Subject: Twelve-channel DNA analyser for our rental fleet

Hello,

We rent instruments to food, veterinary and plant-breeding laboratories. We need a benchtop capillary gel electrophoresis analyser with twelve channels that works through a 96-well plate unattended. We would take 300 a year. They travel often, buffer gets spilled in them, and many users have had an hour's training.

Samples come in skirted ANSI/SLAS plates, 127.76 x 85.48 mm with wells at 9 mm. The instrument also holds two strips of twelve 0.2 ml tubes, 20 ml of running buffer, and 10 ml each of wash and storage liquid. Plate and liquids together weigh up to 0.3 kg. The capillaries must get from any liquid to any other within 10 s.

Capillaries and gel, at least 15 ml, are changed as one unit, by hand and without tools. Neither that unit nor the container for the liquids may fit the wrong way round. Gel is pressed through with nitrogen at 2.76 bar, from a 40 x 140 mm cylinder with a 5/8-18 neck or from the laboratory's 4 mm line.

Runs use up to 20 kV. Opening any cover must cut the high voltage and all drives, even after a single fault. IEC 61010-1 applies. A cover left open must survive a 30 N knock on its edge.

Closed, it may be 410 mm wide, 650 mm deep without plugs, and 420 mm high. Many benches have a shelf at 700 mm, and the capillaries must come out under it. Two people carry it, so 28 kg is the limit.

Mains is 100 to 240 V through a C14 inlet, 200 W at most. Our software talks over a nine-pin RS-232 port.

Regards,
Fleet purchasing

**Design reasoning**

**1. What twelve tips ask of the motion**

Twelve capillaries at 9 mm cover one plate row, so no sideways axis is needed. Eight rows, three troughs and two tube strips make thirteen positions along one line, plus a loading place at the front. That takes 230 mm of travel and 36 mm of lift.

Moving the capillaries instead would drag a 20 kV lead, gas lines and optical fibres along. They stand still, and the labware moves.

**2. Where the stage goes under a 420 mm roof**

A lift under the tray would stack rail and carriage (13 mm), plate (6), motor (34), stroke (36) and nut (15): 104 mm. The tray now lies 56 mm above the pan. The case would grow by 48 mm, from 379 to 427 mm, which is too high. So an 8 mm aluminium wall stands left of the tray and carries the travel rail, and the lift motor hangs beside the tray.

The tray is therefore a cantilever, 120 mm from the lift rail. Frame and labware weigh about 0.6 kg: 0.6 x 9.81 x 0.12 = 0.7 N m, or a pair of 37 N forces over 19 mm of ball carriage, little for a 9 mm ball rail rated at 1.86 kN.

- **Travel:** 100 mm/s on a 2 mm screw would need 3,000 rpm. A 20-tooth pulley with a 2 mm belt moves 40 mm a turn and needs 150 rpm. The motor's 0.26 N m at 6.37 mm radius gives 41 N. Accelerating 1.5 kg at 2 m/s² takes 3 N, plus friction.
- **Lift:** a Tr8 x 2 screw holds the tray without a brake. Its drive is rated at 50 N against 6 N of weight. Current is limited so that it stalls at about 120 N, an estimate to be tested.

At the top stop the tips stand 1 mm above the floors of wells, tubes and troughs.

**3. Gripping a cartridge beside 20 kV**

Capillaries, gel reservoir and electrodes form a cartridge that drops into a slotted receiver. It then needs locating, optical probes, anode contacts, cathode contacts and a gas connection. Five electric drives would put metal and wiring next to the anode. Nitrogen is there anyway, so nine acetal pistons on five valves do the work.

A 12 mm bore at 0.276 MPa gives 31 N. The return spring takes 8 N at rest and 12 N after 6 mm. Seven rear pistons give 217 N; less 82 N of springs and 12 N from the cathode pins, about 120 N, before seal friction, press the cartridge onto the front plate. When the valves lose power, the springs draw everything back and free the cartridge.

The receiver is acetal, which insulates and lets pistons slide. From the reservoir's joint about 100 mm of surface lead to the earthed metal on the receiver's sides. For this the left gusset ends low, the right mount is relieved, and the front plate's upper screws are nylon.

**4. Holding gel under pressure**

The gel room is 104 x 9 mm and 20 mm high, 18.4 ml. Its O-ring seals radially, so the joint stays tight if the reservoir lifts slightly. The pressure lifts with 1,566 mm² x 0.276 = 432 N, or 216 N for each M3 screw; over 5.03 mm² that is 43 MPa. The polycarbonate back wall, 3.5 mm thick and supported top and bottom, sees 0.75 x 0.276 x 20² / 3.5² = 6.8 MPa, and up to three times that, 20 MPa, at the anode pins, against a yield of about 60; cracking under repeated pressure is to be tested.

**5. One detector for twelve channels**

Twelve photodetectors would need twelve matched amplifiers. Instead twelve green LEDs flash in turn, and fibres bring the fluorescence of every channel to one photomultiplier behind a 590 nm filter. Sprung barrels centre the LEDs' lenses in the cartridge. They push up with 1.9 N in all, less than the cartridge's weight of about 2.9 N.

**6. Keeping the tips' height**

The receiver stands on the shoulder of a 25 mm stainless post, which alone sets the height. Slotted holes in the left gusset then accept that height. If the post carried 100 N of weight and hand force alone, its 22 mm neck would see 100 x 109 / 1,045 = 10 MPa.

**7. Covers that hurried users open**

Sample door, gas door and lid each work two reed contacts, in two separate chains. Two relays in series feed the high voltage, motor drivers, valves and both fans, so one stuck contact cannot keep them live. A normally closed relay discharges the anode. The controller checks both chains at each opening.

Two pins in the slot turn a reversed cartridge away. One cut corner keys the buffer tray. The gas cylinder tilts up by 60° for screwing in; its port's hinge holds 0.6 N m against 0.27 x 9.81 x 0.11 = 0.29 N m from the cylinder, about 0.33 N m with gas, regulator and cradle.

**8. Heat, leads and spills**

The 24 V side is fused at 4 A: 96 W, or about 113 W from the mains at 85% efficiency. Two 80 mm fans at half their free flow, 64 m³/h together, keep the air's warming to about 5 K. The pan's air slots start at 442 mm from the front, behind the tray's furthest reach of 426 mm.

A flat cable rolls between pan and carriage. The fibre bundle makes one turn of 40 mm radius or more as slack for the probes' stroke. Live leads end in potting or sealed plugs.

**Making, at 300 a year**

- Pan, covers and brackets: steel, laser-cut and bent. Visible ones are powder-coated, inner ones zinc-plated. Flanges give the 1.5 mm covers their stiffness.
- Fascia, hood front, hood top and lid: injection-moulded ABS, painted. Curves, bosses and hinge lugs come in one piece; walls are 2.5 to 3 mm with 1.2° of draft on the main faces.
- Stage parts: mostly milled aluminium, with dowels where rails need a straight edge.
- Receiver: milled acetal with reamed bores. Pistons are turned.
- Cartridge bodies: milled polycarbonate, which can be glued. Capillary and fibre grooves are cut in one set-up with the apertures.
- Sample door: 3 mm acrylic, laser-cut and bent hot.
- Bought: motors, rails, belt, valves, regulators, cylinder, supplies, relay, photomultiplier, lenses, fibres, capillaries, hinges and fans.

**Assembly and service**

1. Press nuts into the pan; fit feet, strips and fascia.
2. Build the stage on the bench, belt before carriage, and screw it down on its dowels.
3. Fit post and high-voltage module. Build the receiver, lower it onto the shoulder and clamp it.
4. Fit gas port, board rack and the loaded rear panel; connect fibres, tubes and leads.
5. Fit tower front, doors, decks and side panels.
6. Insert the cartridge; close with upper cover, hood and lid.

For service, the side panels come off with two screws each, and the upper cover with its hood as one unit.

**Check against the brief**

- Plate, strips, liquids: met; the nest is 128.4 x 86.1 mm, and the troughs hold 26.8, 14.3 and 14.3 ml to the brim.
- Payload 0.3 kg: met; the lift is rated at 50 N against 6 N.
- Liquid to liquid in 10 s: met by calculation; 128 mm and two full lifts take about 5 s plus ramps.
- Gel: met, 18.4 ml. Change without tools: met.
- Wrong way round: met for cartridge and buffer tray. The standard plate's nest is symmetrical, so a plate can still be turned round. The nest needs a mark for well A1.
- Nitrogen connections: met, 5/8-18 and 4 mm. Tightness at 2.76 bar: to be tested.
- 20 kV and IEC 61010-1: missed. Sense board and memory-key socket lie less than 100 mm along the surface from the reservoir's joint, whose steel screws count as live. Both must move until at least the 100 mm kept at the sides, or more if IEC 61010-1 asks it, lies between; their new places and longer leads have to be worked out. After that, this is the first thing to test.
- Cut-off after a single fault: designed in at the sample door, gas door and lid, to be tested; both fans stop there too. Missed if the glued magnet of sample door or lid comes off and stays at its switch, as it then holds both contacts closed; both magnets need a mechanical hold. Missed for the screwed covers, which need a tool to open and have no switch. Each needs a two-contact switch in the same two chains; the switches' places and leads have to be worked out.
- Size: met, 366 x 565 x 379 mm over screw heads and fittings. A cartridge being lifted out reaches 612 mm, under the 700 mm shelf.
- Mass: planned at 23 kg. The pieces' volumes and the bought parts' weights add up to about 25.4 kg, without board components, leads and tubes. These must be added and the whole weighed before 28 kg counts as met.
- 30 N knock: to be tested. With one heel a side, the open lid would see an estimated 39 MPa against 42 for ABS, the price of keeping the hinge inside the hood. A knock on a corner can put nearly the whole load on one side, up to 2 x 39 = 78 MPa. So each side has four heels, 8 mm apart, with their own ribs in the hood: 78 / 4 = about 20 MPa if the four share evenly. The test must show how they share; no heel may take more than 42 / 78 = 54% of the load. The loads on the other two doors' hinges, glue and stops have to be worked out.
- Mains: met, 100 to 240 V supply. 200 W: met, about 113 W. RS-232: met, nine-pin port.
- Spills: to be tested; the pan's air slots still need raised rims.
- Transport: not shown; the carriage needs a lock for it, then shock and vibration tests.
- Whole plate unattended: all eight rows are in reach; gel, buffer and nitrogen use must be measured.

**Open points**

The model that follows doesn't show these yet, and all hold up its release:

- more distance between low-voltage parts and the gel's joint
- cut-off at screwed covers
- a hold for the glued magnets, a transport lock, rims on the air slots, a mark for well A1

design.py (build123d, millimetres) builds the pieces and their assembly, and ends with product, the parts list, where each made piece names the folder of its shop programs. Its other words: bodies: what moves as one, the first standing still; joins: how the copies of a body hold; joints: a tree, each at 0 in the pose drawn; after: joints that move first; holds_by: the pair that keeps a setting, or hand, or load; stops: copies that meet at the end of a range; couples: gears, screws, belts and cables; springs: their two ends; cables: drawn only; order: each copy with the way it comes from, and how far; show: about six seconds of the product at work; comes_out: pulls right out; yearly: how many are made in a year; spec: the ratings, loads, sizes and flows of such a product; drives: what moves each axis; tools: tool points with their payload; unit: two parts of one bought reducer or screw. Part 1 of 5:

FILE: design.py
"""Twelve-channel capillary gel electrophoresis analyser: case, tray stage, pneumatic receiver and gel cartridge."""
import functools
import math

from build123d import *


# Pieces of the case and the fixed stage are built about the case's datum (middle of the front edge, on the bench),
# those of the carriage about CARRIAGE, those of the receiver and cartridge about TIPS.
RIGHT, LEFT, BACK, FRONT, UP, DOWN = (1, 0, 0), (-1, 0, 0), (0, 1, 0), (0, -1, 0), (0, 0, 1), (0, 0, -1)
SIDES = (-1, 1)
CUT, KEEP = Mode.SUBTRACT, Mode.INTERSECT
SMA_D, JACK_D = 6.35, 2.85  # threads of an SMA 905 fibre connector and of a D connector's jack screws
INCH_THREADS = {SMA_D: "1/4-36", JACK_D: "4-40"}
PITCH = {2.5: 0.45, 3: 0.5, 4: 0.7, 5: 0.8, SMA_D: 0.7, JACK_D: 0.635}
CLEARANCE = {2.5: 2.9, 3: 3.4, 4: 4.5, 5: 5.5}
CLINCH = {3: (4.2, 6.3, 1.5), 4: (5.4, 7.9, 2), 5: (6.4, 8.7, 2)}  # shank, body and height of the self-clinching nuts
CLINCH_STANDOFF_D = 4.2
DOWEL, SLIP = (3, 8), 0.1  # ISO 2338; SLIP: what the hole is wider in the piece that slides on

# Case
WIDTH, DEPTH = 362, 559
SHEET, PAN_T = 1.5, 2
FOOT_H = 20
FLOOR_Z, RIM_Z = FOOT_H + PAN_T, 38
HALF = WIDTH / 2
INNER = HALF - PAN_T  # pan, side panels and covers share this inner plane
SKIN = INNER + SHEET
REAR_Y = DEPTH - SHEET
SEAM = 0.4
FASCIA_Y, TOWER_Y, LEAN_Y = 22, 218, 240
DECK_Z, SHOULDER_Z, TOP_Z = 153, 292, 356
KNEE, TOP_HALF = (143, 314), 128
COVER_LINE = [(SKIN, SHOULDER_Z), KNEE, (TOP_HALF, TOP_Z)]
WORK_X = 18  # door, lid, tray and cartridge lie right of the middle
DOOR_W, DOOR_T, SILL_Z = 167, 3, 75
BAY = (WORK_X - DOOR_W / 2 - 1, WORK_X + DOOR_W / 2 + 1)
DOOR_AXIS, DOOR_OPEN = (209, 146), 83.3
DOOR_MAGNET = (BAY[0] + 4.5, 92)  # lies beside its reed switch and parallel to it
PIVOT_T = 8
LEDGE_Z = (DECK_Z - 2 * SHEET, DOOR_AXIS[1] - PIVOT_T / 2 - SHEET)  # the door's left pivot hangs under its ledge, the right one stands on its own
GAS_DOOR_X, GAS_DOOR_AXIS, GAS_DOOR_OPEN = (BAY[1] + 0.5, SKIN), (215, DECK_Z), 83.4
HINGE_X, HINGE_W, HINGE_D = (111.5, 170), 12, 5
HINGE_HOLES, HINGE_LEAF_T = (19, 4.5), 1.3  # ahead of the axis and under it
GAS_LIP_Y, GAS_MAGNET_L = (42, 186), 9
PAN_SCREW_Z, PANEL_SCREW_Z = 31.5, 47
STRIP_Z, STRIP_END, STRIP_T = (25, 55), 18, 4
DECK_SCREW_Y, SIDE_SCREW_Y = (68, 170), (268, 508)
FLANGE_W = 24
LAMP_X, LAMP_Z = -161, (212, 188)
PLASTIC_WALL, DRAFT, BOSS_D, TAB_T, PIN_SEAT = 2.5, 1.2, 8.5, 3.2, 4.4
HOOD_HALF, HOOD_FRONT, HOOD_REAR = 129, 197, 390
CROWN = [(206, 371), (280, 379), (382, 368)]
APRON_HALF, APRON_Y, APRON_Z = 97, 207, 234
LID_W, LID_Z, LID_GAP = 160, 363.5, 0.7
WELL_Z, WELL_FRONT = TOP_Z + PLASTIC_WALL, 210
LID_AXIS, LID_KNUCKLE, LID_OPEN = (366, 363), 4, 90
LID_TAIL, LID_LIP, LID_PIN, PIN_RIB = 379.5, 2.8, (4, 20), 93.5  # the tail swings down into the hood until its lip meets a wall
LID_HEEL, STOP_RIB = 2, (2.2, 25)  # the hinge lugs run on to the lip, this far under the rim; ribs, thick and long, back the stop's wall at each heel
MORE_HEELS = [WORK_X + s * (LID_W / 2 - 2.5 - 8 * k) for s in SIDES for k in (1, 2, 3)]  # they share a knock on the open lid's corner with the lugs' heels
LID_UNDER = LID_Z + LID_GAP
STOP_Y, STOP_Z, SILL_Y = LID_AXIS[0] + LID_UNDER - LID_LIP - LID_AXIS[1], 349, LID_TAIL + 1.5
LID_MAGNET, LID_REED = (82, 248), (75, 248)  # the upright magnet stands over one end of the reed
FINGER_W, FINGER_DEEP = 66, 5
FANS, FAN_PITCH = [(-108, 251), (62, 251)], 71.5
GRILLE, GRILLE_PITCH, GRILLE_SLOTS = (76, 4), 7.2, 9
INLET, SERIAL, GAS_INLET = (70, 75), (-110, 165), (-18, 75)
SERIAL_WINDOW, JACK_PITCH, JACK_POST = (20, 11.4), 25, (4.8, 6.3)  # rear-mount cut-out of a DE-9, by its mean width; its jack posts: high, and the length of their studs
INLET_BODY, INLET_TABS = (27.1, 47.1), [(-7, 14), (7, 14), (0, -11.5)]

# Stage
STAGE_X, STAGE_Y, STAGE_Z = (-145, -62), (36, 436), FLOOR_Z + 4
WALL_X, WALL_T, WALL_TOP = -121, 8, 120
WALL_OUT = WALL_X - WALL_T
RAIL_Y, RAIL_Z, RAIL_L, RAIL_PITCH = 215, 86, 300, 25
BELT_X, BELT_Z, IDLER_Y, MOTOR_Y = WALL_X + 5, 109, 52, 412
BELT_PITCH, PULLEY_TEETH, TENSION = 2, 20, 1.5
PULLEY_R = PULLEY_TEETH * BELT_PITCH / (2 * math.pi)
NEMA_SIDE, NEMA_LONG, NEMA_HOLES, NEMA_PILOT = 42.3, 34, 31, 22  # NEMA 17 face
TRAVEL, LIFT, LEAD = (-100, 130), 36, 2
CARRIAGE = (0, 200, 0)
TRAVEL_BLOCK_L, LIFT_BLOCK_L = 45.4, 28.9
PLATE_T = 6
CARRIAGE_X = (WALL_X + 13, WALL_X + 13 + PLATE_T)
CARRIAGE_TOP, SHELF_Z = 138, 63
LIFT_RAIL_Y, LIFT_RAIL_L, LIFT_RAIL_PITCH = -22, 68, 20
LIFT_RAIL_Z = CARRIAGE_TOP - LIFT_RAIL_L / 2
LIFT_BLOCK_Z = CARRIAGE_TOP - LIFT - LIFT_BLOCK_L / 2
BRACKET_X = CARRIAGE_X[1] + 10
SCREW_AT, SCREW_L = (-80, 18), 70
TRAY_Z, NEST_FLOOR, TRAY_T = 78, 3.6, 10  # at the lift's top stop the tips stand 1 over the floors of wells, tubes and troughs
TRAY_TOP = TRAY_Z + PLATE_T
NEST_Z, NEST_TOP, NEST_LEAD_IN = TRAY_Z + NEST_FLOOR, TRAY_Z + TRAY_T, 2
PLATE_NEST, PLATE_NEST_R = (128.4, 86.1), 1.5  # takes the largest and the sharpest-cornered plate of ANSI/SLAS 1-2004
FINGER_Y, FIN_Y = -46, -52  # home flags of lift and travel
JAW_TOP = BELT_Z + 6.7
WELL_PLATE, WELL_PLATE_Y = (127.76, 85.48, 16), -11  # ANSI/SLAS footprint
CHANNEL_PITCH = 9
CHANNELS = [(k - 5.5) * CHANNEL_PITCH for k in range(12)]
BUFFER, BUFFER_Y, TROUGH_L = (116, 54, 21.4), 64, 104
BUFFER_KEY = 8  # one corner of tray and nest is cut off, so that the tray seats one way round only
TROUGHS = [(-18, 13), (12, 7), (21, 7)]  # middle and width: separation, wash, park
MARKER_ROWS = (-6, 3)

# Receiver and cartridge
TIPS = (WORK_X, CARRIAGE[1] + BUFFER_Y + TROUGHS[-1][0], 120)
RECEIVER_HALF, RECEIVER_Z = 84, (23, 228)
CART_HALF, CART_T, SLOT_PLAY = 68, 10, 0.3  # CART_T: half of the thickness
SLOT_Y = CART_T + SLOT_PLAY
MOUTH, KEY_EDGE = 2.5, 5  # chamfers: of the slot's mouth, and of the cartridge's two front edges
KEY_PIN = (66.7, 8.2, 215)  # two pins fill these corners of the slot, and turn a reversed cartridge away at the mouth
FINGER_NOTCH = (30, 22, 219)  # behind the handle: half width, back and floor
FRONT_Y, POCKET_Y, BLOCK_Y = SLOT_Y + 20, 24, 56
GASKET_T, GASKET_FIT, LAND, GROOVE_W = 1.5, 1.2, 3, 3.5  # free and squeezed; the gasket's land round each gas groove
BACK_Y, BACK_T = BLOCK_Y + GASKET_FIT, 20  # plate and gasket are insulators
# The reservoir's joint and its two steel screws count as live. From there 100 of creepage lead to the earthed metal on the receiver's sides:
# the gusset ends low, the mount block stands off where the front plate's joint comes out, and that plate's upper screws are nylon.
GUSSET_TOP, MOUNT_RELIEF = 68, (6, 22, 65)  # the relief's depth, rear end and floor
GUIDE_PIN, GUIDE_PINS = (4, 32), [(-62, 90), (60, 220.5)]  # gasket and back plate slide down on these
BORE_D, ROD_D, HEAD_L, MOUTH_D = 12, 8, 8, 13.5
STROKE, ANODE_STROKE, CONTACT_STROKE = 6, 4, 9
SPRING_L = BLOCK_Y - HEAD_L - FRONT_Y
PISTON_D, PISTON_ROD_D, SEAL_GROOVE, SEAL_AT, NUB_L = 11.9, 7.92, (9.4, 2.1), 5, 2  # for a greased O-ring 9 x 1.5, squeezed 13%
LOCATOR, ANODE, PURGE_Z = (62, 104), (25, 186), 212
SPIGOT = 2  # the bars' pistons stand this deep in reamed seats
COLLAR_D, BAR_GAP = 9.3, 0.8  # the contact bar stops on its pistons' collars, so far short of the cartridge: only its pins press there
LOCATOR_L, BAR_PISTON_L = 43, BLOCK_Y - POCKET_Y + SPIGOT
PURGE_NECK, PURGE_LIP = (3.2, 1.6), (4.2, 0.7)  # across and long: the purge seal is stretched on the neck, behind the lip
PURGE_PORT, PURGE_CONE = (4.5, 2.2), 7.2  # the lip lands on the port's floor, with the seal squeezed 18% in the cone
BAR, BAR_PISTON_X, BAR_OFFSET, BAR_EDGE = (112, 8, 30), 11, 16, 6
CONTACT_Z, WINDOW_Z = 38, 134
PIN_D, PIN_OUT, PRESS_RING, GLUED_PIN_D = 2, 5.5, 2.06, 2.05  # pins are pressed into acetal and glued into polycarbonate
PROBE_OUT, PROBE_BORE = 4, 2.2  # drawn back, the probes stand 1.7 behind the slot's wall
ANODE_PIN_X, ANODE_PIN_Z, ANODE_HEAD = 9, 176, (4, 1.5)
ANODE_PINS = [(s * ANODE_PIN_X, ANODE_PIN_Z) for s in SIDES]
ANODE_BAR_HALF, ANODE_BAR_Z, SHROUD, POTTING, HV_LEAD_D = 33, (168, 194), (6, 3), 5, 2
PROBE_PISTON, PROBE_LINE_Z = (BAR_PISTON_X, WINDOW_Z - BAR_OFFSET), 114  # their groove runs low, and leaves room for screws under the fibres' window
GAS_LINES = [(-LOCATOR[0], LOCATOR[1]), (-BAR_PISTON_X, PROBE_LINE_Z), (-ANODE[0], ANODE[1]), (0, PURGE_Z)]
RISER_X, PORT_Y = 72.5, 46
REAR_BORES = [(s * x, z) for x, z in (LOCATOR, PROBE_PISTON, ANODE) for s in SIDES] + [(0, PURGE_Z)]
BACK_SCREWS = [*[(s * 76, z) for s in SIDES for z in (55, 90, 152, 199)], *[(0, z) for z in (90, 160, 197)], *[(s * 40, 221) for s in SIDES],
               *[(x, 123.5) for x in (-24, 24, 52)]]
CONTACT_BORES = [(s * BAR_PISTON_X, CONTACT_Z + BAR_OFFSET) for s in SIDES]
CONTACT_BLOCK_HALF, CONTACT_BLOCK_Y = 31, -BLOCK_Y - 5
HV_PORT = (19, ANODE_PIN_Z)
LED_Y, LED_RAIL_Z, LED_RAIL_HALF, LED_FACE = 7, (52, 70), 60, 3
BARREL_D, BARREL_COLLAR, BARREL_L, BARREL_PLAY = 5, (6, 2), 18.8, 0.2
LENS_D, LENS_SEAT, LENS_CONE, LED_SIZE = 2.5, (2, 1), 2.6, (3, 5.3)  # the ball, its seat in the barrel, its cone in the cartridge, and the LED behind it
LOWER_Z, SHOULDER_CART_Z, LOWER_HALF, FLANGE_Z, MIDDLE_Z = 26, 71, 63, 82, (88, 165)
REST_PINS = [(s * 65.7, SHOULDER_CART_Z - 2) for s in SIDES]
RESERVOIR_Z, RESERVOIR_T, EAR_Z, HANDLE_Z = MIDDLE_Z[1], 8, 181, 247  # RESERVOIR_T: to its back; its front is flush with the bodies, and bears on the front plate with them
BLADE_T, RIM_T, RIM_W, EYE = 2.5, 4.5, 4, (41, HANDLE_Z - 8)  # the handle: half thickness of its blade and of the rim round it
GEL_ROOM = (104, 9, 20)  # 18 ml
# The gel's O-ring seals radially, squeezed 23%, so the joint stays tight when the purge lifts the reservoir between its screws.
GEL_STRAIGHT, GEL_CORD = 95, 1.5
GEL_SOCKET, GEL_PILOT, GEL_GLAND, GEL_LEAD_IN = (14.7, 4), (14.6, 1.5), (12.4, 2.1), 0.5  # wide and high
COVER_T, FRONT_COVER_HALF, REAR_COVER_HALF, COVER_TOP = 1, 62, 57.5, 160
COLLECTOR_D, APERTURE, COLLECTOR_Y = 2, 1.6, 1.3  # the ball lies on the aperture's edge
CAPILLARY_D, CAPILLARY_BORE, CAPILLARY_L, STRIPPED = 0.36, 0.075, 170, (0.33, 4)  # STRIPPED: the bare window, across and long
FIBRE_D, FIBRE_ANGLE, FIBRE_GAP = 0.25, 25, 0.8  # each fibre aims at its window's middle, and ends this far from it
FIBRE_FERRULE, FERRULE_Z, FERRULE_SEAT = (1.25, 6.4), FLANGE_Z + 1.4, (1.3, 0.8)  # its face lies in the ball's focus; the seat and the light's hole under it
OPTICS_HALF, LAND_Z, CAP_T = 55.5, (WINDOW_Z - 6, WINDOW_Z + 6), 3  # the room under the covers, and the land with the V-grooves
CATHODE_Z, CATHODE_D, CATHODE_WALL = (0.5, 44), 1, 0.25
KEY_AT = (-35, 32)
POST_X, POST_D, POST_TOP, POST_FLANGE, SLIT = 109, 25, 85, 10, 3
POST_NECK_D, MOUNT_Z = 22, 25  # the mount block stands on the post's shoulder, which sets the tips' height
CLAMP_HALF, CLAMP_FRONT, CLAMP_BOLT_X = 25, 22, 19
POST = (TIPS[0] + POST_X, TIPS[1], FLOOR_Z)
POST_L, POST_SHOULDER = TIPS[2] + POST_TOP - FLOOR_Z, TIPS[2] + MOUNT_Z - FLOOR_Z
STRUT_Y, STRUT_Z = (TIPS[1] - 20, TIPS[1]), (144, 168)

# Gas, supplies and boards
STAND, GAS_Z, REGULATOR_D, REGULATOR_FLAT = (135, 205, FLOOR_Z), 50, 28, 13.2
CRADLE_HALF, CRADLE_Y, CRADLE_Z, CHEEK = 22, (-26, 8), (-25, 21), (22.2, 29)  # the cylinder's port tilts up about a trunnion on the left and a friction hinge on the right
STAND_Y, STAND_BASE, GAS_TILT = (-36, 10), 6, 60
TRUNNION, PORT_HINGE, KNURL, HINGE_GRIP = (6, 14), (10, 12), 0.04, 0.04  # the hinge's 0.6 N m hold the full cylinder's 0.33 N m at any angle; its shaft is as thick as the trunnion
STOP_PIN, TILT_STOP, STOP_ANGLE, TILT_SLOT = (6, 60), 27, -45, 8  # a pin through the cradle, this far from the axis, runs in a curved slot of each cheek
GAS_AXIS, GAS_THREAD = (*STAND[:2], FLOOR_Z + GAS_Z), (16, 1.41, 10)  # 5/8-18, and its length
SUPPLY, SUPPLY_AT = (50, 115, 215), (144, REAR_Y - 57.5, 29)
SUPPLY_FRONT = REAR_Y - SUPPLY[1]
SUPPLY_HOLES = [(x, z) for z in (32.5, 182.5) for x in (-12.5, 12.5)]
HV_AT, RELAY_AT = (151, 385, FLOOR_Z), (147, SUPPLY_FRONT - SHEET, 170)
HV_SOCKETS, HV_TOP, HV_PLUG = (-32, -15), 104, (5.5, 48, 12)  # the module's two sealed outputs; a plug: across, deep in its well, and above it
RELAY_LEADS, RELAY_SLEEVE = (-14, -8, 11), (39, 26)  # coil, bleeder and live lead leave the potted head downward: so far ahead of its foot and under its axis
FILTER_AT = (75, 419, 236)
DETECTOR, DETECTOR_WALL = (80, 42, 150), 6
DETECTOR_AT = (-23, REAR_Y - GASKET_FIT, 251)
DETECTOR_HOLES = [(x, z) for x in (-34, 34) for z in (-69, 69)]
MANIFOLD, MANIFOLD_AT = (98, 26, 20), (-23, REAR_Y - 13, 100)
VALVES = [16 * k for k in range(-2, 3)]
EARTH, REAR_EARTH, TAG_T = (102, 515), (102, 55), 0.8  # studs in the pan and the rear panel
LOCK_WASHER, EARTH_NUT = (7.6, 0.9), 3.2  # DIN 127 B and ISO 4032, M4
BOND_Z = FLOOR_Z + TAG_T + LOCK_WASHER[1] + EARTH_NUT  # the incoming earth goes on first, under its own washer and nut; the onward bond lies on these
RETURN_EARTH = (108, 365)  # here the high voltage's return and the supply's minus are earthed
RACK_POST_L, RACK_POST, RACK_ARM, RACK_FLANGE = 20, (257, 108), 26, 20  # a post props the rack's front on the stage wall, an arm ties its top to the rear panel
RACK_X, RACK_Y, RACK_TOP = WALL_OUT - RACK_POST_L - SHEET, (246, 490), 286
BOARD_T, STANDOFF_L, BOARD_EDGE = 1.6, 8, 5
BOARDS = {  # size, and the plane of the underside with its origin in the middle
    "Processor board": ((200, 135), Plane((RACK_X + SHEET - STANDOFF_L, 368, 212), FRONT, LEFT)),
    "Scan board": ((160, 105), Plane((RACK_X + STANDOFF_L, 378, 215), BACK, RIGHT)),
    "Motor board": ((110, 70), Plane((WALL_OUT - STANDOFF_L, 130, 73), FRONT, LEFT)),
    "Sense board": ((130, 36), Plane((TIPS[0], TIPS[1] - FRONT_Y - STANDOFF_L, TIPS[2] + 124), RIGHT, FRONT)),
}
LEAD_HOLES = [LAMP_Z[1] + k * (LAMP_Z[0] - LAMP_Z[1]) for k in range(-1, 4)]  # in the rack's front flange
MOTOR_LEAD_Z, LEAD_SLOT = 90, (9, 21)  # a grommet in such a slot passes a seven-way JST PH plug, 15.8 x 4.5
LEAD_SLOTS = [(LAMP_X, z) for z in (*LEAD_HOLES, MOTOR_LEAD_Z)]
SOCKETS = {  # side-entry sockets: the edge that each looks over, and its place along that edge
    "Processor board": {"power": ("top", -80), "relay": ("top", -60), "key": ("top", 33), "lid": ("top", 78),
                        "pressure": ("bottom", -85), "high voltage": ("bottom", -71), "motors": ("bottom", 76),
                        "valves": ("left", -42), "serial": ("left", -22), "scan": ("left", 3), "left fan": ("left", 39), "right fan": ("left", 50),
                        **{name: ("right", z - 212) for name, z in zip(("door", "amber", "green", "sense", "gas door"), LEAD_HOLES)}},
    "Scan board": {"processor": ("right", 0), "photomultiplier": ("bottom", 60), "leds": ("bottom", -50)},
    "Motor board": {"processor": ("left", 17), "travel motor": ("left", -1), "carriage": ("left", -18), "travel sensor": ("right", -18)},
    "Sense board": {"processor": ("left", 0), "left cathodes": ("bottom", -42), "right cathodes": ("bottom", 42)},
}
EDGES = {"left": (-1, 0), "right": (1, 0), "bottom": (0, -1), "top": (0, 1)}
WALL_HOLE, LOOP_X, LOOP_T = (382, 36), -47, 1.2  # way of the carriage's flat cable
PAN_CLAMP, SHELF_CLAMP, LOOP_CLIP = (LOOP_X, 190, FLOOR_Z), (LOOP_X, CARRIAGE[1] - 29, SHELF_Z + PLATE_T), (LOOP_X, 320, FLOOR_Z)
CABLE_CLAMP, CLAMP_PITCH = (26, 8, 4), 19
LED_BOARD, LED_BOARD_HOLES, LED_LEADS = (118, 20), [(s * 40, 5) for s in SIDES], 1.27
LED_BOARD_AT = (0, LED_FACE + LED_BOARD[1] / 2, LED_RAIL_Z[0] - BOARD_T)


def at(datum, x, y, z):
    return datum[0] + x, datum[1] + y, datum[2] + z


def pm(half, middle=0):
    return middle - half, middle + half


def square(pitch_a, pitch_b):
    return [(a * pitch_a / 2, b * pitch_b / 2) for a in SIDES for b in SIDES]


def board_holes(name):
    long, wide = (size - 2 * BOARD_EDGE for size in BOARDS[name][0])
    return square(long, wide) + ([(0, s * wide / 2) for s in SIDES] if long > 150 else [])


def on_board(name, height):
    return [tuple(BOARDS[name][1].from_local_coords((u, v, height))) for u, v in board_holes(name)]


def socket_spot(board, name):
    (edge, place), (long, wide) = SOCKETS[board][name], BOARDS[board][0]
    u, v = EDGES[edge]
    return (u * long / 2, place) if u else (place, v * wide / 2)


FEET = [(s * 158, y) for s in SIDES for y in (60, 525)]
STAGE_HOLES = [(x, y) for x in (-138, -68) for y in (46, 370)]
POST_HOLES = [(POST[0] + x, POST[1] + y) for x, y in square(30, 58)]
STAND_HOLES = [(STAND[0] + x, STAND[1] + sum(STAND_Y) / 2 + y) for x, y in square(18, 30)]
HV_HOLES = [(HV_AT[0], HV_AT[1] + s * 46) for s in SIDES]
RACK_HOLES = [(RACK_X - 13, y) for y in (RACK_Y[0] + 12, RACK_Y[1] - 11)]
RACK_TIE = (RACK_X - 11, RACK_TOP - RACK_ARM / 2)
PIVOT_X = (BAY[0] - 0.5, BAY[1] + 0.5)
FASCIA_X, FASCIA_TOP_X, FASCIA_REST_X, FASCIA_SIDE_Z, LUG_Y = (-150, -40, 60, 150), (-170, -80), 116, (55, 135), 30
GAS_MAGNET = (170, LUG_Y)
# The gas door's reed switch lies on a shelf of the fascia, away from the steel, with one end 1 under the upright magnet
GAS_REED = (GAS_MAGNET[0] - 9, LUG_Y, DECK_Z - SHEET - GAS_MAGNET_L - 7)
APRON_HOLES = [(s * x, z) for s in SIDES for x, z in ((70, 250), (90, 280))]
HOOD_HOLES = [(s * 112, y) for s in SIDES for y in (255, 350)]
COVER_Z, COVER_FRONT_Y, COVER_REAR_Y, COVER_TOP_X, LEG_Y = 274, 234, 545, 105, 207
LEDGE_SCREW_X, LEG_SCREW_Z, INLET_PITCH = 148, (60, 115), 40
FAN_HOLES = [(x + u, z + v) for x, z in FANS for u, v in square(FAN_PITCH, FAN_PITCH)]
SENSOR_HOLES = [s * 9.5 for s in SIDES]
TRAVEL_SENSOR = (CARRIAGE_X[0] + 1, CARRIAGE[1] + TRAVEL[0] + FIN_Y, STAGE_Z)
LIFT_SENSOR = at(CARRIAGE, CARRIAGE_X[1], FINGER_Y, TRAY_Z + PLATE_T / 2)
DETECTOR_FACE, FIBRE_Z = DETECTOR_AT[1] - DETECTOR[1], TIPS[2] + WINDOW_Z
STOP_AT = (-TILT_STOP * math.cos(math.radians(STOP_ANGLE)), TILT_STOP * math.sin(math.radians(STOP_ANGLE)))
BUFFER_STOPS = [(CARRIAGE[1] + end + s * (TRAVEL_BLOCK_L / 2 + 3.5), RAIL_Z - 10.5) for s, end in zip(SIDES, TRAVEL)]

# The harness lies in snap-in saddles: the copy that they stick on -> their seats, the way they stand, and the way of the lead
SADDLE_H, CLIP_H = 5, 1.7  # from the seat to the middle of the lead
GAS_LEAD_X, GAS_LEAD_Z, HV_LEAD_X, RELAY_LEAD_X, LID_LEAD_X = 152, (112, 268), 144, 112, -90
FLOOR_LEAD, POWER_LEAD_Z, FAN_LEAD_Z = (108, 498), 289, 302
SADDLES = {
    "Right deck-1": [((INNER, y, GAS_LEAD_Z[0]), LEFT, BACK) for y in (75, 155)],
    "Tower front-1": [*[((GAS_LEAD_X, TOWER_Y + SHEET, z), BACK, UP) for z in (170, 235)], *[((x, TOWER_Y + SHEET, GAS_LEAD_Z[1]), BACK, RIGHT) for x in (125, 45, -35, -115)],
                      ((-125, TOWER_Y + SHEET, LEAD_HOLES[3]), BACK, RIGHT)],
    "Mount block-1": [((HV_LEAD_X, TIPS[1] + BLOCK_Y, 185), BACK, UP), ((HV_LEAD_X, 324, TIPS[2] + POST_TOP), UP, BACK)],
    "Detector housing-1": [((x, DETECTOR_FACE, z), FRONT, RIGHT) for x, z in ((-55, FIBRE_Z), (5, POWER_LEAD_Z), (-50, POWER_LEAD_Z), (DETECTOR_AT[0], FAN_LEAD_Z))],
    "Supply bracket-1": [((RELAY_LEAD_X, SUPPLY_FRONT - SHEET, 195), FRONT, UP)],
    "Hood top-1": [((0, LID_REED[1], TOP_Z), DOWN, RIGHT)], "Upper cover-1": [((LID_LEAD_X, 268, TOP_Z - SHEET), DOWN, BACK)],
    "Base pan-1": [((FLOOR_LEAD[0], 455, FLOOR_Z), UP, BACK), *[((x, FLOOR_LEAD[1], FLOOR_Z), UP, RIGHT) for x in (70, -110)]],
}
DOOR_LEAD = (-140, 122, DECK_Z - SHEET)  # the sample door's lead lies flat under the left deck, in clips that pass 6 over the carriage
DECK_CLIPS = [*[((x, *DOOR_LEAD[1:]), DOWN, RIGHT) for x in (-90, -118)], (at(DOOR_LEAD, 0, 50, 0), DOWN, BACK)]

# Screws, nuts, inserts and fittings: name of the set -> piece, the way its head looks, its seats in the product.
# The screws of the stage, where they go into metal, and both set screws are put in with threadlocker.
FIXINGS = {
    "foot nuts": ("Clinch nut M5", UP, [(x, y, FLOOR_Z) for x, y in FEET]),
    "post nuts": ("Clinch nut M5", DOWN, [(x, y, FOOT_H) for x, y in POST_HOLES]),
    "pan nuts": ("Clinch nut M4", DOWN, [(x, y, FOOT_H) for x, y in STAGE_HOLES + HV_HOLES + RACK_HOLES]),
    "feet": ("Button screw M5x10", DOWN, [(x, y, FOOT_H - 3.4) for x, y in FEET]),
    "earth stud": ("Clinch stud M4x16", UP, [(*EARTH, FOOT_H)]),
    "earth washer": ("Lock washer M4", UP, [(*EARTH, FLOOR_Z + TAG_T)]),
    "earth nut": ("Nut M4", UP, [(*EARTH, BOND_Z - EARTH_NUT)]),
    "bond nut": ("Lock nut M4", UP, [(*EARTH, BOND_Z + TAG_T)]),
    "rear earth stud": ("Clinch stud M4x12", FRONT, [(REAR_EARTH[0], DEPTH, REAR_EARTH[1])]),
    "rear earth nut": ("Lock nut M4", FRONT, [(REAR_EARTH[0], REAR_Y - 2 * TAG_T, REAR_EARTH[1])]),
    "return stud": ("Clinch stud M4x12", UP, [(*RETURN_EARTH, FOOT_H)]),
    "return nut": ("Lock nut M4", UP, [(*RETURN_EARTH, FLOOR_Z + 3 * TAG_T)]),
    "clamp nuts": ("Clinch nut M3", DOWN, [at(PAN_CLAMP, x, 0, -PAN_T) for x in pm(CLAMP_PITCH / 2)]),
    "pan clamp": ("Button screw M3x8", UP, [at(PAN_CLAMP, x, 0, CABLE_CLAMP[2]) for x in pm(CLAMP_PITCH / 2)]),
    "shelf clamp": ("Button screw M3x8", UP, [at(SHELF_CLAMP, x, 0, CABLE_CLAMP[2]) for x in pm(CLAMP_PITCH / 2)]),
    "fascia low inserts": ("Insert M3", BACK, [(x, FASCIA_Y, PAN_SCREW_Z) for x in FASCIA_X]),
    "fascia top inserts": ("Short insert M3", UP, [(x, LUG_Y, DECK_Z - SHEET) for x in FASCIA_TOP_X]),
    "fascia": ("Button screw M3x6", BACK, [(x, FASCIA_Y + PAN_T, PAN_SCREW_Z) for x in FASCIA_X]),
    "deck front": ("Button screw M3x6", UP, [(x, LUG_Y, DECK_Z) for x in FASCIA_TOP_X]),
    "deck rear": ("Button screw M3x6", UP, [(-LEDGE_SCREW_X, DOOR_AXIS[0], DECK_Z)]),
    "ledge nut": ("Clinch nut M3", DOWN, [(-LEDGE_SCREW_X, DOOR_AXIS[0], LEDGE_Z[0])]),
    "left pivot": ("Button screw M3x8", UP, [(PIVOT_X[0] - 7.5, DOOR_AXIS[0], DECK_Z)]),
    "right pivot": ("Button screw M3x8", DOWN, [(PIVOT_X[1] + 7.5, DOOR_AXIS[0], LEDGE_Z[1])]),
    "hinges": ("Button screw M3x4", BACK, [(x, TOWER_Y + SHEET, DECK_Z - HINGE_HOLES[1]) for x in HINGE_X]),
    "leaf studs": ("Clinch stud M3x6", DOWN, [(x, GAS_DOOR_AXIS[0] - HINGE_HOLES[0], DECK_Z) for x in HINGE_X]),
    "leaf nuts": ("Nut M3", DOWN, [(x, GAS_DOOR_AXIS[0] - HINGE_HOLES[0], DECK_Z - SHEET - HINGE_LEAF_T) for x in HINGE_X]),
    "gas magnet": ("Button screw M3x6", UP, [(*GAS_MAGNET, DECK_Z)]),
    "apron inserts": ("Insert M3", BACK, [(x, TOWER_Y, z) for x, z in APRON_HOLES]),
    "apron": ("Button screw M3x6", BACK, [(x, TOWER_Y + SHEET, z) for x, z in APRON_HOLES]),
    "hood inserts": ("Insert M3", DOWN, [(x, y, TOP_Z) for x, y in HOOD_HOLES]),
    "hood": ("Button screw M3x6", DOWN, [(x, y, TOP_Z - SHEET) for x, y in HOOD_HOLES]),
    "cover top nuts": ("Clinch nut M4", DOWN, [(s * COVER_TOP_X, COVER_REAR_Y, TOP_Z - 2 * SHEET) for s in SIDES]),
    "cover top": ("Button screw M4x8", UP, [(s * COVER_TOP_X, COVER_REAR_Y, TOP_Z) for s in SIDES]),
    "fans": ("Button screw M4x12", BACK, [(x, DEPTH, z) for x, z in FAN_HOLES]),
    "fan nuts": ("Lock nut M4", FRONT, [(x, REAR_Y - 4, z) for x, z in FAN_HOLES]),
    "inlet": ("Button screw M3x8", BACK, [(x, DEPTH + 3, INLET[1]) for x in pm(INLET_PITCH / 2, INLET[0])]),
    "inlet nuts": ("Clinch nut M3", FRONT, [(x, REAR_Y, INLET[1]) for x in pm(INLET_PITCH / 2, INLET[0])]),
    "serial": ("Jack post", BACK, [(x, DEPTH, SERIAL[1]) for x in pm(JACK_PITCH / 2, SERIAL[0])]),
    "supply": ("Button screw M4x6", BACK, [at(SUPPLY_AT, x, SUPPLY[1] / 2 + SHEET, z) for x, z in SUPPLY_HOLES]),
    "supply bracket": ("Button screw M4x6", FRONT, [at(SUPPLY_AT, x, -SUPPLY[1] / 2 - SHEET, z) for x, z in SUPPLY_HOLES[2:]]),
    "relay studs": ("Clinch stud M3x10", FRONT, [at(RELAY_AT, 0, SHEET, s * 26) for s in SIDES]),
    "relay nuts": ("Nut M3", FRONT, [at(RELAY_AT, 0, -2, s * 26) for s in SIDES]),
    "hv module": ("Button screw M4x8", UP, [(x, y, FLOOR_Z + 2) for x, y in HV_HOLES]),
    "detector": ("Button screw M4x10", BACK, [at(DETECTOR_AT, x, GASKET_FIT + SHEET, z) for x, z in DETECTOR_HOLES]),
    "photomultiplier": ("Cap screw M3x10", FRONT, [at(DETECTOR_AT, s * 10, -DETECTOR[1], -42) for s in SIDES]),
    "manifold": ("Button screw M4x8", BACK, [at(MANIFOLD_AT, s * 41, MANIFOLD[1] / 2 + SHEET, 15) for s in SIDES]),
    "valves": ("Cap screw M2.5x16", UP, [at(MANIFOLD_AT, x, s * 9.5, MANIFOLD[2] + 11) for x in VALVES for s in SIDES]),
    "valve barbs": ("Hose barb", FRONT, [at(MANIFOLD_AT, x, -MANIFOLD[1] / 2, 8) for x in VALVES]),
    "feed barb": ("Hose barb", RIGHT, [at(MANIFOLD_AT, MANIFOLD[0] / 2, 3.5, 6)]),
    "stand": ("Button screw M4x8", DOWN, [(x, y, FOOT_H) for x, y in STAND_HOLES]),
    "regulator": ("Set screw M5x8", UP, [at(GAS_AXIS, 0, CRADLE_Y[0] + 10, REGULATOR_FLAT + 8)]),
    "stage": ("Button screw M4x10", UP, [(x, y, STAGE_Z) for x, y in STAGE_HOLES]),
    "wall": ("Countersunk screw M4x12", DOWN, [(WALL_X - WALL_T / 2, y, FLOOR_Z) for y in (60, 180, 300, 420)]),
    "travel rail": ("Cap screw M3x8", RIGHT, [(WALL_X + 3.5, RAIL_Y + (k - 5.5) * RAIL_PITCH, RAIL_Z) for k in range(12)]),
    "travel motor": ("Cap screw M3x12", RIGHT, [(WALL_X, MOTOR_Y + y, BELT_Z + z) for y, z in square(NEMA_HOLES, NEMA_HOLES)]),
    "pulley": ("Set screw M3x5", BACK, [(BELT_X + 8, MOTOR_Y + 7, BELT_Z)]),
    "idler": ("Button screw M5x16", RIGHT, [(BELT_X + 5, IDLER_Y, BELT_Z)]),
    "buffers": ("Travel buffer", RIGHT, [(WALL_X, y, z) for y, z in BUFFER_STOPS]),
    "travel sensor": ("Button screw M3x6", UP, [at(TRAVEL_SENSOR, x, 0, 3) for x in SENSOR_HOLES]),
    "carriage": ("Cap screw M3x6", RIGHT, [at(CARRIAGE, CARRIAGE_X[0] + 3, y, RAIL_Z + z) for y, z in square(20, 20)]),
    "lift rail": ("Cap screw M3x8", RIGHT, [at(CARRIAGE, CARRIAGE_X[1] + 3, LIFT_RAIL_Y, LIFT_RAIL_Z + k * LIFT_RAIL_PITCH) for k in (-1, 0, 1)]),
    "shelf": ("Cap screw M3x12", LEFT, [at(CARRIAGE, CARRIAGE_X[0], y, SHELF_Z + PLATE_T / 2) for y in (-30, -10, SCREW_AT[1])]),
    "lift motor": ("Cap screw M3x10", UP, [at(CARRIAGE, SCREW_AT[0] + x, SCREW_AT[1] + y, SHELF_Z + PLATE_T) for x, y in square(NEMA_HOLES, NEMA_HOLES)]),
    "carriage top": ("Button screw M3x8", UP, [at(CARRIAGE, CARRIAGE_X[0] + PLATE_T / 2, y, CARRIAGE_TOP + SHEET) for y in (-34, 26)]),
    "belt jaw": ("Cap screw M3x12", RIGHT, [at(CARRIAGE, CARRIAGE_X[1], s * 5, BELT_Z + 1) for s in SIDES]),
    "belt cap": ("Cap screw M2.5x6", UP, [at(CARRIAGE, CARRIAGE_X[0] - 2.7, s * 12, JAW_TOP + SHEET) for s in SIDES]),
    "lift sensor": ("Button screw M3x8", RIGHT, [at(LIFT_SENSOR, 3, y, 0) for y in SENSOR_HOLES]),
    "lift bracket": ("Button screw M3x6", RIGHT, [at(CARRIAGE, BRACKET_X + 3.5, LIFT_RAIL_Y + y, LIFT_BLOCK_Z + z) for y, z in square(15, 10)]),
    "tray": ("Cap screw M3x12", UP, [at(CARRIAGE, -73 + x, LIFT_RAIL_Y + y, TRAY_TOP) for x, y in square(12, 16)]),
    "lift nut": ("Cap screw M3x8", UP, [at(CARRIAGE, SCREW_AT[0] + x, SCREW_AT[1] + y, TRAY_TOP + 3.5) for x, y in ((8, 0), (0, 8), (-8, 0), (0, -8))]),
    "front plate": ("Cap screw M5x30", FRONT, [at(TIPS, s * 76, -FRONT_Y, 45) for s in SIDES]),
    "front plate top": ("Cap screw nylon M5x30", FRONT, [at(TIPS, s * 76, -FRONT_Y, 200) for s in SIDES]),
    "back plate": ("Cap screw M4x35", BACK, [at(TIPS, x, BACK_Y + BACK_T, z) for x, z in BACK_SCREWS]),
    "receiver barbs": ("Long hose barb", RIGHT, [at(TIPS, RECEIVER_HALF, PORT_Y, z) for _, z in GAS_LINES]),
    "contact barb": ("Long hose barb", RIGHT, [at(TIPS, CONTACT_BLOCK_HALF, 2 - BLOCK_Y, CONTACT_Z + BAR_OFFSET)]),
    "contact block": ("Cap screw M4x35", FRONT, [at(TIPS, 0, CONTACT_BLOCK_Y + 5, z) for z in (70, 92)]),
    "probe bar": ("Cap screw M3x10", FRONT, [at(TIPS, x, POCKET_Y - 4.8, z) for x, z in REAR_BORES[2:4]]),
    "contact bar": ("Cap screw M3x10", BACK, [at(TIPS, x, 4.8 - POCKET_Y, z) for x, z in CONTACT_BORES]),
    "anode bar": ("Cap screw nylon M3x12", FRONT, [at(TIPS, x, POCKET_Y - 8, z) for x, z in REAR_BORES[4:6]]),
    "led rail": ("Cap screw M3x20", FRONT, [at(TIPS, s * 57, 12, sum(LED_RAIL_Z) / 2) for s in SIDES]),
    "led board": ("Button screw M3x8", DOWN, [at(at(TIPS, *LED_BOARD_AT), x, y, 0) for x, y in LED_BOARD_HOLES]),
    "key socket": ("Button screw M3x8", UP, [at(TIPS, KEY_AT[0] + s * 17, KEY_AT[1], RECEIVER_Z[1] + 2) for s in SIDES]),
    "mount": ("Cap screw M5x30", RIGHT, [at(TIPS, RECEIVER_HALF + 20, y, z) for y in (27, 45) for z in (35, 75)]),
    "mount clamp": ("Cap screw M5x35", FRONT, [at(TIPS, POST_X + CLAMP_BOLT_X, -CLAMP_FRONT, z) for z in (40, 70)]),
    "foot clamp": ("Cap screw M5x35", FRONT, [at(POST, CLAMP_BOLT_X, -CLAMP_FRONT, z) for z in (20, 40)]),
    "post foot": ("Cap screw M5x16", UP, [(x, y, FLOOR_Z + POST_FLANGE) for x, y in POST_HOLES]),
    "strut foot": ("Cap screw M4x55", UP, [(WALL_X - WALL_T / 2, STRUT_Y[0] + y, STRUT_Z[1]) for y in (5, 15)]),
    "gusset web": ("Cap screw M4x12", BACK, [(x, STRUT_Y[1] + PAN_T, sum(STRUT_Z) / 2) for x in (-114, -102)]),
    "gusset flange": ("Cap screw M4x12", LEFT, [at(TIPS, -RECEIVER_HALF - PAN_T, 18, GUSSET_TOP - z) for z in (32, 9)]),
    "reservoir": ("Cap screw M3x20", UP, [at(TIPS, s * LOWER_HALF, 0, EAR_Z - 3) for s in SIDES]),
    "lower body": ("Cap screw M3x12", DOWN, [at(TIPS, s * 59, 6, FLANGE_Z) for s in SIDES]),
    "rack": ("Button screw M4x8", UP, [(x, y, FLOOR_Z + SHEET) for x, y in RACK_HOLES]),
    "rack post": ("Rack post", LEFT, [(WALL_OUT, *RACK_POST)]),
    "rack prop": ("Button screw M4x8", LEFT, [(RACK_X, *RACK_POST)]),
    "rack nut": ("Clinch nut M4", FRONT, [(RACK_TIE[0], REAR_Y - SHEET, RACK_TIE[1])]),
    "rack tie": ("Button screw M4x8", BACK, [(RACK_TIE[0], DEPTH, RACK_TIE[1])]),
    # Dowels, by their deep ends: rails and carriage plate are pushed against theirs, the key pins stand out into the slot's corners, the others join two pieces
    "rail dowels": ("Dowel pin", RIGHT, [(WALL_X - 6, y, RAIL_Z - (12 + DOWEL[0]) / 2) for y in pm(5 * RAIL_PITCH, RAIL_Y)]),
    "block dowels": ("Dowel pin", LEFT, [at(CARRIAGE, CARRIAGE_X[0] + 5, y, RAIL_Z + (27 + DOWEL[0]) / 2) for y in pm(14)]),
    "lift dowels": ("Dowel pin", RIGHT, [at(CARRIAGE, CARRIAGE_X[1] - 6.5, LIFT_RAIL_Y - (9 + DOWEL[0]) / 2, z) for z in pm(24, LIFT_RAIL_Z)]),
    "stage dowels": ("Dowel pin", DOWN, [(STAGE_HOLES[0][0], y, STAGE_Z) for y in (60, 356)]),
    "foot dowels": ("Dowel pin", DOWN, [at(POST, 0, y, 5) for y in pm(29)]),
    "mount dowels": ("Dowel pin", LEFT, [at(TIPS, RECEIVER_HALF + DOWEL[1] / 2, 36, z) for z in (31, 79)]),
    "key pins": ("Dowel pin", BACK, [at(TIPS, s * KEY_PIN[0], -KEY_PIN[1] - DOWEL[1], KEY_PIN[2]) for s in SIDES]),
    "Processor board posts": ("Clinch standoff", LEFT, on_board("Processor board", -STANDOFF_L)),
    "Scan board posts": ("Clinch standoff", RIGHT, on_board("Scan board", -STANDOFF_L)),
    "Motor board posts": ("Standoff", LEFT, on_board("Motor board", -STANDOFF_L)),
    "Sense board posts": ("Standoff", FRONT, on_board("Sense board", -STANDOFF_L)),
    **{name: ("Button screw M3x6", tuple(plane.z_dir), on_board(name, BOARD_T)) for name, (_, plane) in BOARDS.items()},
}
for side, out, inward, s in (("left", LEFT, RIGHT, -1), ("right", RIGHT, LEFT, 1)):
    FIXINGS |= {
        f"{side} strips": ("Button screw M3x6", out, [(s * HALF, y, PAN_SCREW_Z) for y in DECK_SCREW_Y + SIDE_SCREW_Y]),
        f"{side} leg": ("Button screw M3x6", out, [(s * HALF, LEG_Y, PAN_SCREW_Z)]),
        f"{side} rear": ("Button screw M4x8", out, [(s * HALF, COVER_REAR_Y, PAN_SCREW_Z)]),
        f"{side} rear nuts": ("Clinch nut M4", inward, [(s * (INNER - SHEET), COVER_REAR_Y, z) for z in (PAN_SCREW_Z, COVER_Z)]),
        f"{side} tower nut": ("Clinch nut M4", inward, [(s * (INNER - SHEET), COVER_FRONT_Y, COVER_Z)]),
        f"{side} fascia inserts": ("Short insert M3", out, [(s * INNER, LUG_Y, z) for z in FASCIA_SIDE_Z]),
        f"{side} deck front": ("Button screw M3x6", out, [(s * SKIN, LUG_Y, z) for z in FASCIA_SIDE_Z]),
        f"{side} deck rear": ("Button screw M3x6", out, [(s * SKIN, LEG_Y, z) for z in LEG_SCREW_Z]),
        f"{side} leg nuts": ("Clinch nut M3", inward, [(s * (INNER - SHEET), LEG_Y, z) for z in (PAN_SCREW_Z, *LEG_SCREW_Z)]),
        f"{side} deck": ("Button screw M4x6", out, [(s * SKIN, y, PANEL_SCREW_Z) for y in DECK_SCREW_Y]),
        f"{side} panel": ("Button screw M4x6", out, [(s * SKIN, y, PANEL_SCREW_Z) for y in SIDE_SCREW_Y]),
        f"{side} cover": ("Button screw M4x8", out, [(s * SKIN, y, COVER_Z) for y in (COVER_FRONT_Y, COVER_REAR_Y)]),
    }
STUDDED = {"Hose barb": (5, 4), "Long hose barb": (5, 10), "Standoff": (3, 6), "Rack post": (4, 6), "Travel buffer": (3, 6)}  # thread and its length


def seats(*sets, datum=(0, 0, 0)):
    return [at(seat, *(-v for v in datum)) for name in sets for seat in FIXINGS[name][2]]


def both(*names):
    return [f"{side} {name}" for name in names for side in ("left", "right")]


def thread_of(piece):
    return STUDDED.get(piece) or tuple(float(n) for n in piece.rpartition("M")[2].split("x"))


# Features that the pieces share. A sketch for X has the coordinates (y, z), for Y (x, z), for Z (x, y).
def outline(points):
    """A polygon; a third number rounds that corner."""
    with BuildSketch() as sketch:
        Polygon(*[p[:2] for p in points], align=None)
        for p in points:
            if len(p) > 2 and p[2]:
                fillet(sketch.vertices().sort_by_distance((*p[:2], 0))[0], p[2])
    return sketch.sketch


def mirrored(points):
    """The right half of an outline, from the bottom up, and its left half."""
    return list(points) + [(-p[0], *p[1:]) for p in reversed(points) if p[0]]


def beside(line, distance):
    """The line that runs at this distance to the left of the given one."""
    normals = [Vector(a[1] - b[1], b[0] - a[0]).normalized() for a, b in zip(line, line[1:])]
    mitres = [normals[0], *((m + n) / (1 + m.dot(n)) for m, n in zip(normals, normals[1:])), normals[-1]]
    return [(p[0] + m.X * distance, p[1] + m.Y * distance) for p, m in zip(line, mitres)]


def folded(line, t):
    """The section of a sheet that lies to the left of the line, with bends of inner radius t."""
    left = [(b[0] - a[0]) * (c[1] - b[1]) > (b[1] - a[1]) * (c[0] - b[0]) for a, b, c in zip(line, line[1:], line[2:])]
    near = zip(line, [0, *(2 * t if turn else t for turn in left), 0])
    far = zip(beside(line, t), [0, *(t if turn else 2 * t for turn in left), 0])
    return outline([(*p, r) for p, r in [*near, *reversed(list(far))]])


def slab(sketch, axis, span, mode=Mode.ADD):
    """Extrudes a sketch along X, Y or Z over the span."""
    low, high = sorted(span)
    plane = {"X": Plane.YZ.offset(low), "Y": Plane.XZ.offset(-high), "Z": Plane.XY.offset(low)}[axis]
    extrude(plane * sketch, amount=high - low, dir=plane.z_dir, mode=mode)


def windows(axis, spots, size, span, r=0, mode=CUT):
    """Like rectangles round the spots, with corners of radius r; half the width gives slots."""
    with BuildSketch() as sketch:
        with Locations(*spots):
            if r == min(size) / 2:
                SlotOverall(max(size), min(size), rotation=0 if size[0] > size[1] else 90)
            elif r:
                RectangleRounded(*size, r)
            else:
                Rectangle(*size)
    slab(sketch.sketch, axis, span, mode)


def block(x, y, z, r=0, axis="Z", mode=Mode.ADD):
    """A block over three spans, with the edges along the axis rounded."""
    (u, v), span = {"X": ((y, z), x), "Y": ((x, z), y), "Z": ((x, y), z)}[axis]
    windows(axis, [(sum(u) / 2, sum(v) / 2)], (abs(u[1] - u[0]), abs(v[1] - v[0])), span, r, mode)


def rounds(axis, spots, d, span, mode=CUT):
    """Holes, or round bosses, at the spots."""
    with BuildSketch() as sketch:
        with Locations(*spots):
            Circle(d / 2)
    slab(sketch.sketch, axis, span, mode)


def along(sets, d, start, end, datum=(0, 0, 0), mode=CUT):
    """Cylinders on the axes of these fixings, from start to end below their seats."""
    ways = [(Vector(FIXINGS[name][1]), Vector(seat) - Vector(datum)) for name in sets for seat in FIXINGS[name][2]]
    add([Solid.make_cylinder(d / 2, end - start, Plane(seat - way * start, z_dir=-way)) for way, seat in ways], mode=mode)


def drill_points(spots, way, d):
    """The cones in which drilled passages end."""
    add([Solid.make_cone(d / 2, 0, 0.3 * d, Plane(spot, z_dir=way)) for spot in spots], mode=CUT)


def clear(*sets, datum=(0, 0, 0), sink=0, deep=None):
    """Clearance holes, counterbored by sink."""
    for name in sets:
        d, length = thread_of(FIXINGS[name][0])
        along([name], CLEARANCE[d], -sink, deep or length, datum)
        if sink:
            along([name], 1.5 * d + 1.5, -sink, 0, datum)


def tapped(*sets, datum=(0, 0, 0), start=0, through=0):
    """Tapped holes: through, or blind with the thread and the tap drill each two pitches deeper."""
    for name in sets:
        d, length = thread_of(FIXINGS[name][0])
        along([name], d, start, through or length + 2 * PITCH[d], datum)
        if not through:
            along([name], d - PITCH[d], start, length + 4 * PITCH[d], datum)


def dowelled(*sets, datum=(0, 0, 0), beyond=2, slip=0):
    """The holes of dowels, which go on beyond both ends."""
    along(sets, DOWEL[0] + slip, -DOWEL[1] - beyond, beyond, datum)

def turned(profile):
    """A solid of revolution about Z from (r, z) points."""
    with BuildPart() as part:
        revolve(Plane.XZ * outline(profile), Axis.Z)
    return part.part


def hexagon(af, span):
    with BuildSketch() as sketch:
        RegularPolygon(af / 2, 6, major_radius=False)
    slab(sketch.sketch, "Z", span)


MIDDLE = [(0, 0)]


# Case
def make_base_pan():
    with BuildPart() as pan:
        slab(folded([(-HALF, RIM_Z), (-HALF, FOOT_H), (HALF, FOOT_H), (HALF, RIM_Z)], PAN_T), "Y", (FASCIA_Y, REAR_Y - SEAM))
        block(pm(INNER - PAN_T), (FASCIA_Y, FASCIA_Y + 3 * PAN_T), (FOOT_H, FLOOR_Z), mode=CUT)
        slab(folded([(FASCIA_Y, RIM_Z), (FASCIA_Y, FOOT_H), (FASCIA_Y + 10, FOOT_H)], PAN_T), "X", pm(INNER - 2 * PAN_T))
        windows("Z", [(10 * k, y) for k in range(-8, 3) for y in (467, 524)], (4, 50), (FOOT_H, FLOOR_Z), 2)  # air inlet, behind the tray's way
        along(["foot nuts", "post nuts"], CLINCH[5][0], 0, PAN_T)
        along(["pan nuts"], CLINCH[4][0], 0, PAN_T)
        along(["clamp nuts"], CLINCH[3][0], 0, PAN_T)
        rounds("Z", [EARTH, RETURN_EARTH], 4, (FOOT_H, FLOOR_Z))
        dowelled("stage dowels", "foot dowels", slip=SLIP)
        clear("fascia", "stand", *both("strips", "leg", "rear"))
    return pan.part


def strip(screws):
    half = (screws[1] - screws[0]) / 2
    with BuildPart() as part:
        block(pm(STRIP_T / 2), pm(half + STRIP_END), STRIP_Z, 2, "X")
        rounds("X", [(y, PAN_SCREW_Z) for y in pm(half)], 3, pm(STRIP_T))
        rounds("X", [(y, PANEL_SCREW_Z) for y in pm(half)], 4, pm(STRIP_T))
    return part.part


def make_short_strip():
    return strip(DECK_SCREW_Y)


def make_long_strip():
    return strip(SIDE_SCREW_Y)


COVER_ROOM = beside([(SKIN, DECK_Z), *COVER_LINE, (0, TOP_Z)], SHEET + 0.7)[1:4]  # outline of the panels under the upper cover
BEND_X, RELIEF_X, FLANGE_TOP = INNER - 2 * SHEET, INNER - 5, SHOULDER_Z - 9
ABOVE_FLANGE = [(BEND_X, FLANGE_TOP), (RELIEF_X, FLANGE_TOP), (RELIEF_X, FLANGE_TOP + 3), (COVER_ROOM[0][0], FLANGE_TOP + 3), *COVER_ROOM]


def make_rear_panel():
    lip, under, (w, h) = TOP_HALF - 10, TOP_Z - SHEET, SERIAL_WINDOW
    with BuildPart() as panel:
        slab(outline(mirrored([(RELIEF_X, FOOT_H), (RELIEF_X, STRIP_Z[0]), (BEND_X, STRIP_Z[0]), *ABOVE_FLANGE,
                               (lip + 2, COVER_ROOM[2][1]), (lip + 2, under - 5), (lip, under - 5), (lip, under - 2 * SHEET)])), "Y", (REAR_Y, DEPTH))
        slab(folded([(INNER, DEPTH - FLANGE_W), (INNER, DEPTH), (RELIEF_X, DEPTH)], SHEET), "Z", (STRIP_Z[0], FLANGE_TOP))
        slab(folded([(-RELIEF_X, DEPTH), (-INNER, DEPTH), (-INNER, DEPTH - FLANGE_W)], SHEET), "Z", (STRIP_Z[0], FLANGE_TOP))
        slab(folded([(DEPTH, under - 8), (DEPTH, under), (DEPTH - FLANGE_W, under)], SHEET), "X", pm(lip))
        windows("Y", [(x, z + (k - GRILLE_SLOTS // 2) * GRILLE_PITCH) for x, z in FANS for k in range(GRILLE_SLOTS)], GRILLE, (REAR_Y, DEPTH), GRILLE[1] / 2)
        rounds("Y", [GAS_INLET], 12.4, (REAR_Y, DEPTH))  # bulkhead fitting M12 for an outside nitrogen supply
        windows("Y", [INLET], (27.5, 47.5), (REAR_Y, DEPTH), 2)  # C14 inlet with switch and fuse
        slab(Pos(*SERIAL) * outline(mirrored([(w / 2 + s * h / 2 * math.tan(math.radians(10)), s * h / 2, 2.5) for s in SIDES])), "Y", (REAR_Y, DEPTH), CUT)  # nine-pin D socket
        windows("Y", [SERIAL], (JACK_PITCH + 3.2, 3.2), (REAR_Y, DEPTH), 1.6)  # notches for its jack posts
        along([*both("rear nuts"), "cover top nuts"], CLINCH[4][0], 0, SHEET)
        clear("fans", "supply", "detector", "manifold", "rack tie")
        along(["inlet nuts"], CLINCH[3][0], 0, SHEET)
        rounds("Y", [REAR_EARTH], 4, (REAR_Y, DEPTH))
    return panel.part


def lean_y(z):
    return TOWER_Y + (LEAN_Y - TOWER_Y) * (z - SHOULDER_Z) / (TOP_Z - SHEET - SHOULDER_Z)


def make_tower_front():
    back, leg, ledge_x = TOWER_Y + SHEET, 158, 155
    with BuildPart() as panel:
        slab(folded([(lean_y(TOP_Z + 5), TOP_Z + 5), (TOWER_Y, SHOULDER_Z), (TOWER_Y, FOOT_H)], SHEET), "X", pm(INNER))
        slab(outline(mirrored([(leg, DECK_Z + 1), (leg, STRIP_Z[0]), (BEND_X, STRIP_Z[0]), (BEND_X, DECK_Z - 6), (RELIEF_X, DECK_Z - 6),
                               (RELIEF_X, DECK_Z + 1), (BEND_X, DECK_Z + 1), *ABOVE_FLANGE])), "Y", (TOWER_Y - 1, LEAN_Y + 5), KEEP)
        slab(folded([(RELIEF_X, TOWER_Y), (INNER, TOWER_Y), (INNER, TOWER_Y + FLANGE_W)], SHEET), "Z", (DECK_Z + 1, FLANGE_TOP))
        slab(folded([(-INNER, TOWER_Y + FLANGE_W), (-INNER, TOWER_Y), (-RELIEF_X, TOWER_Y)], SHEET), "Z", (DECK_Z + 1, FLANGE_TOP))
        slab(folded([(INNER, back - FLANGE_W), (INNER, back), (RELIEF_X, back)], SHEET), "Z", (STRIP_Z[0], DECK_Z - 6))
        slab(folded([(-RELIEF_X, back), (-INNER, back), (-INNER, back - FLANGE_W)], SHEET), "Z", (STRIP_Z[0], DECK_Z - 6))
        for span, ledge in zip(((-ledge_x, BAY[0]), (BAY[1], ledge_x)), LEDGE_Z):
            slab(folded([(back - 20, ledge), (back, ledge), (back, DECK_Z + 5)], SHEET), "X", span)
        rounds("Y", [(LAMP_X, z) for z in LAMP_Z], 8.2, (TOWER_Y, back))
        windows("Z", [(x + s * 16, DOOR_AXIS[0] - 10) for s, x in zip(SIDES, PIVOT_X)], (CLEARANCE[3], 20 + CLEARANCE[3]), (LEDGE_Z[1], DECK_Z), CLEARANCE[3] / 2)  # the pivots' pegs slide in here
        along(both("tower nut"), CLINCH[4][0], 0, SHEET)
        clear("apron", "hinges", *both("pivot"))
        along(["ledge nut", *both("leg nuts")], CLINCH[3][0], 0, SHEET)
    return panel.part


def make_upper_cover():
    with BuildPart() as cover:
        slab(folded(mirrored([(SKIN, DECK_Z + SEAM / 2), *COVER_LINE]), SHEET), "Y", (TOWER_Y + SEAM, DEPTH))
        slab(outline([(TOWER_Y + SEAM, SHOULDER_Z - 2), (LEAN_Y + 1, TOP_Z - 3), (LEAN_Y + 1, TOP_Z + 1), (TOWER_Y - 1, TOP_Z + 1), (TOWER_Y - 1, SHOULDER_Z - 2)]), "X", pm(HALF), CUT)
        block(pm(LID_W / 2 + 2, WORK_X), (TOWER_Y, SILL_Y), pm(3, TOP_Z), 5, mode=CUT)  # opening over the receiver and under the lid's tail
        clear("hood", "cover top", *both("cover"))
    return cover.part


def make_side_panel():
    length, top, lip = DEPTH - TOWER_Y + 1, DECK_Z - SEAM / 2, 142
    with BuildPart() as panel:
        block((-SHEET, 0), pm(length / 2), (RIM_Z + SEAM, top))
        block((-SHEET, 0), pm(lip + 2), (top - 3 * SHEET, top), mode=CUT)
        slab(folded([(0, top - 8), (0, top), (-10, top)], SHEET), "Y", pm(lip))  # stiffening lip
        rounds("X", [(y, PANEL_SCREW_Z) for y in pm((SIDE_SCREW_Y[1] - SIDE_SCREW_Y[0]) / 2)], CLEARANCE[4], (-SHEET, 0))
    return panel.part


DECK_Y = (FASCIA_Y + SEAM, TOWER_Y - SHEET)


def make_left_deck():
    with BuildPart() as deck:
        slab(folded([(BAY[0], DECK_Z), (-SKIN, DECK_Z), (-SKIN, RIM_Z + SEAM)], SHEET), "Y", DECK_Y)
        clear("deck front", "deck rear", "left pivot", "left deck", "left deck front", "left deck rear")
    return deck.part


def make_right_deck():
    """The side wall under the gas door, with the lip on which that rests."""
    top, (front, rear) = DECK_Z - SHEET, GAS_LIP_Y
    with BuildPart() as deck:
        block((INNER, SKIN), DECK_Y, (RIM_Z + SEAM, top - 2 * SEAM))
        block((INNER, SKIN), (front - 2, rear + 2), (top - 3 * SHEET, top), mode=CUT)
        slab(folded([(SKIN, top - 8), (SKIN, top), (SKIN - 10, top)], SHEET), "Y", GAS_LIP_Y)
        clear("right deck", "right deck front", "right deck rear")
    return deck.part
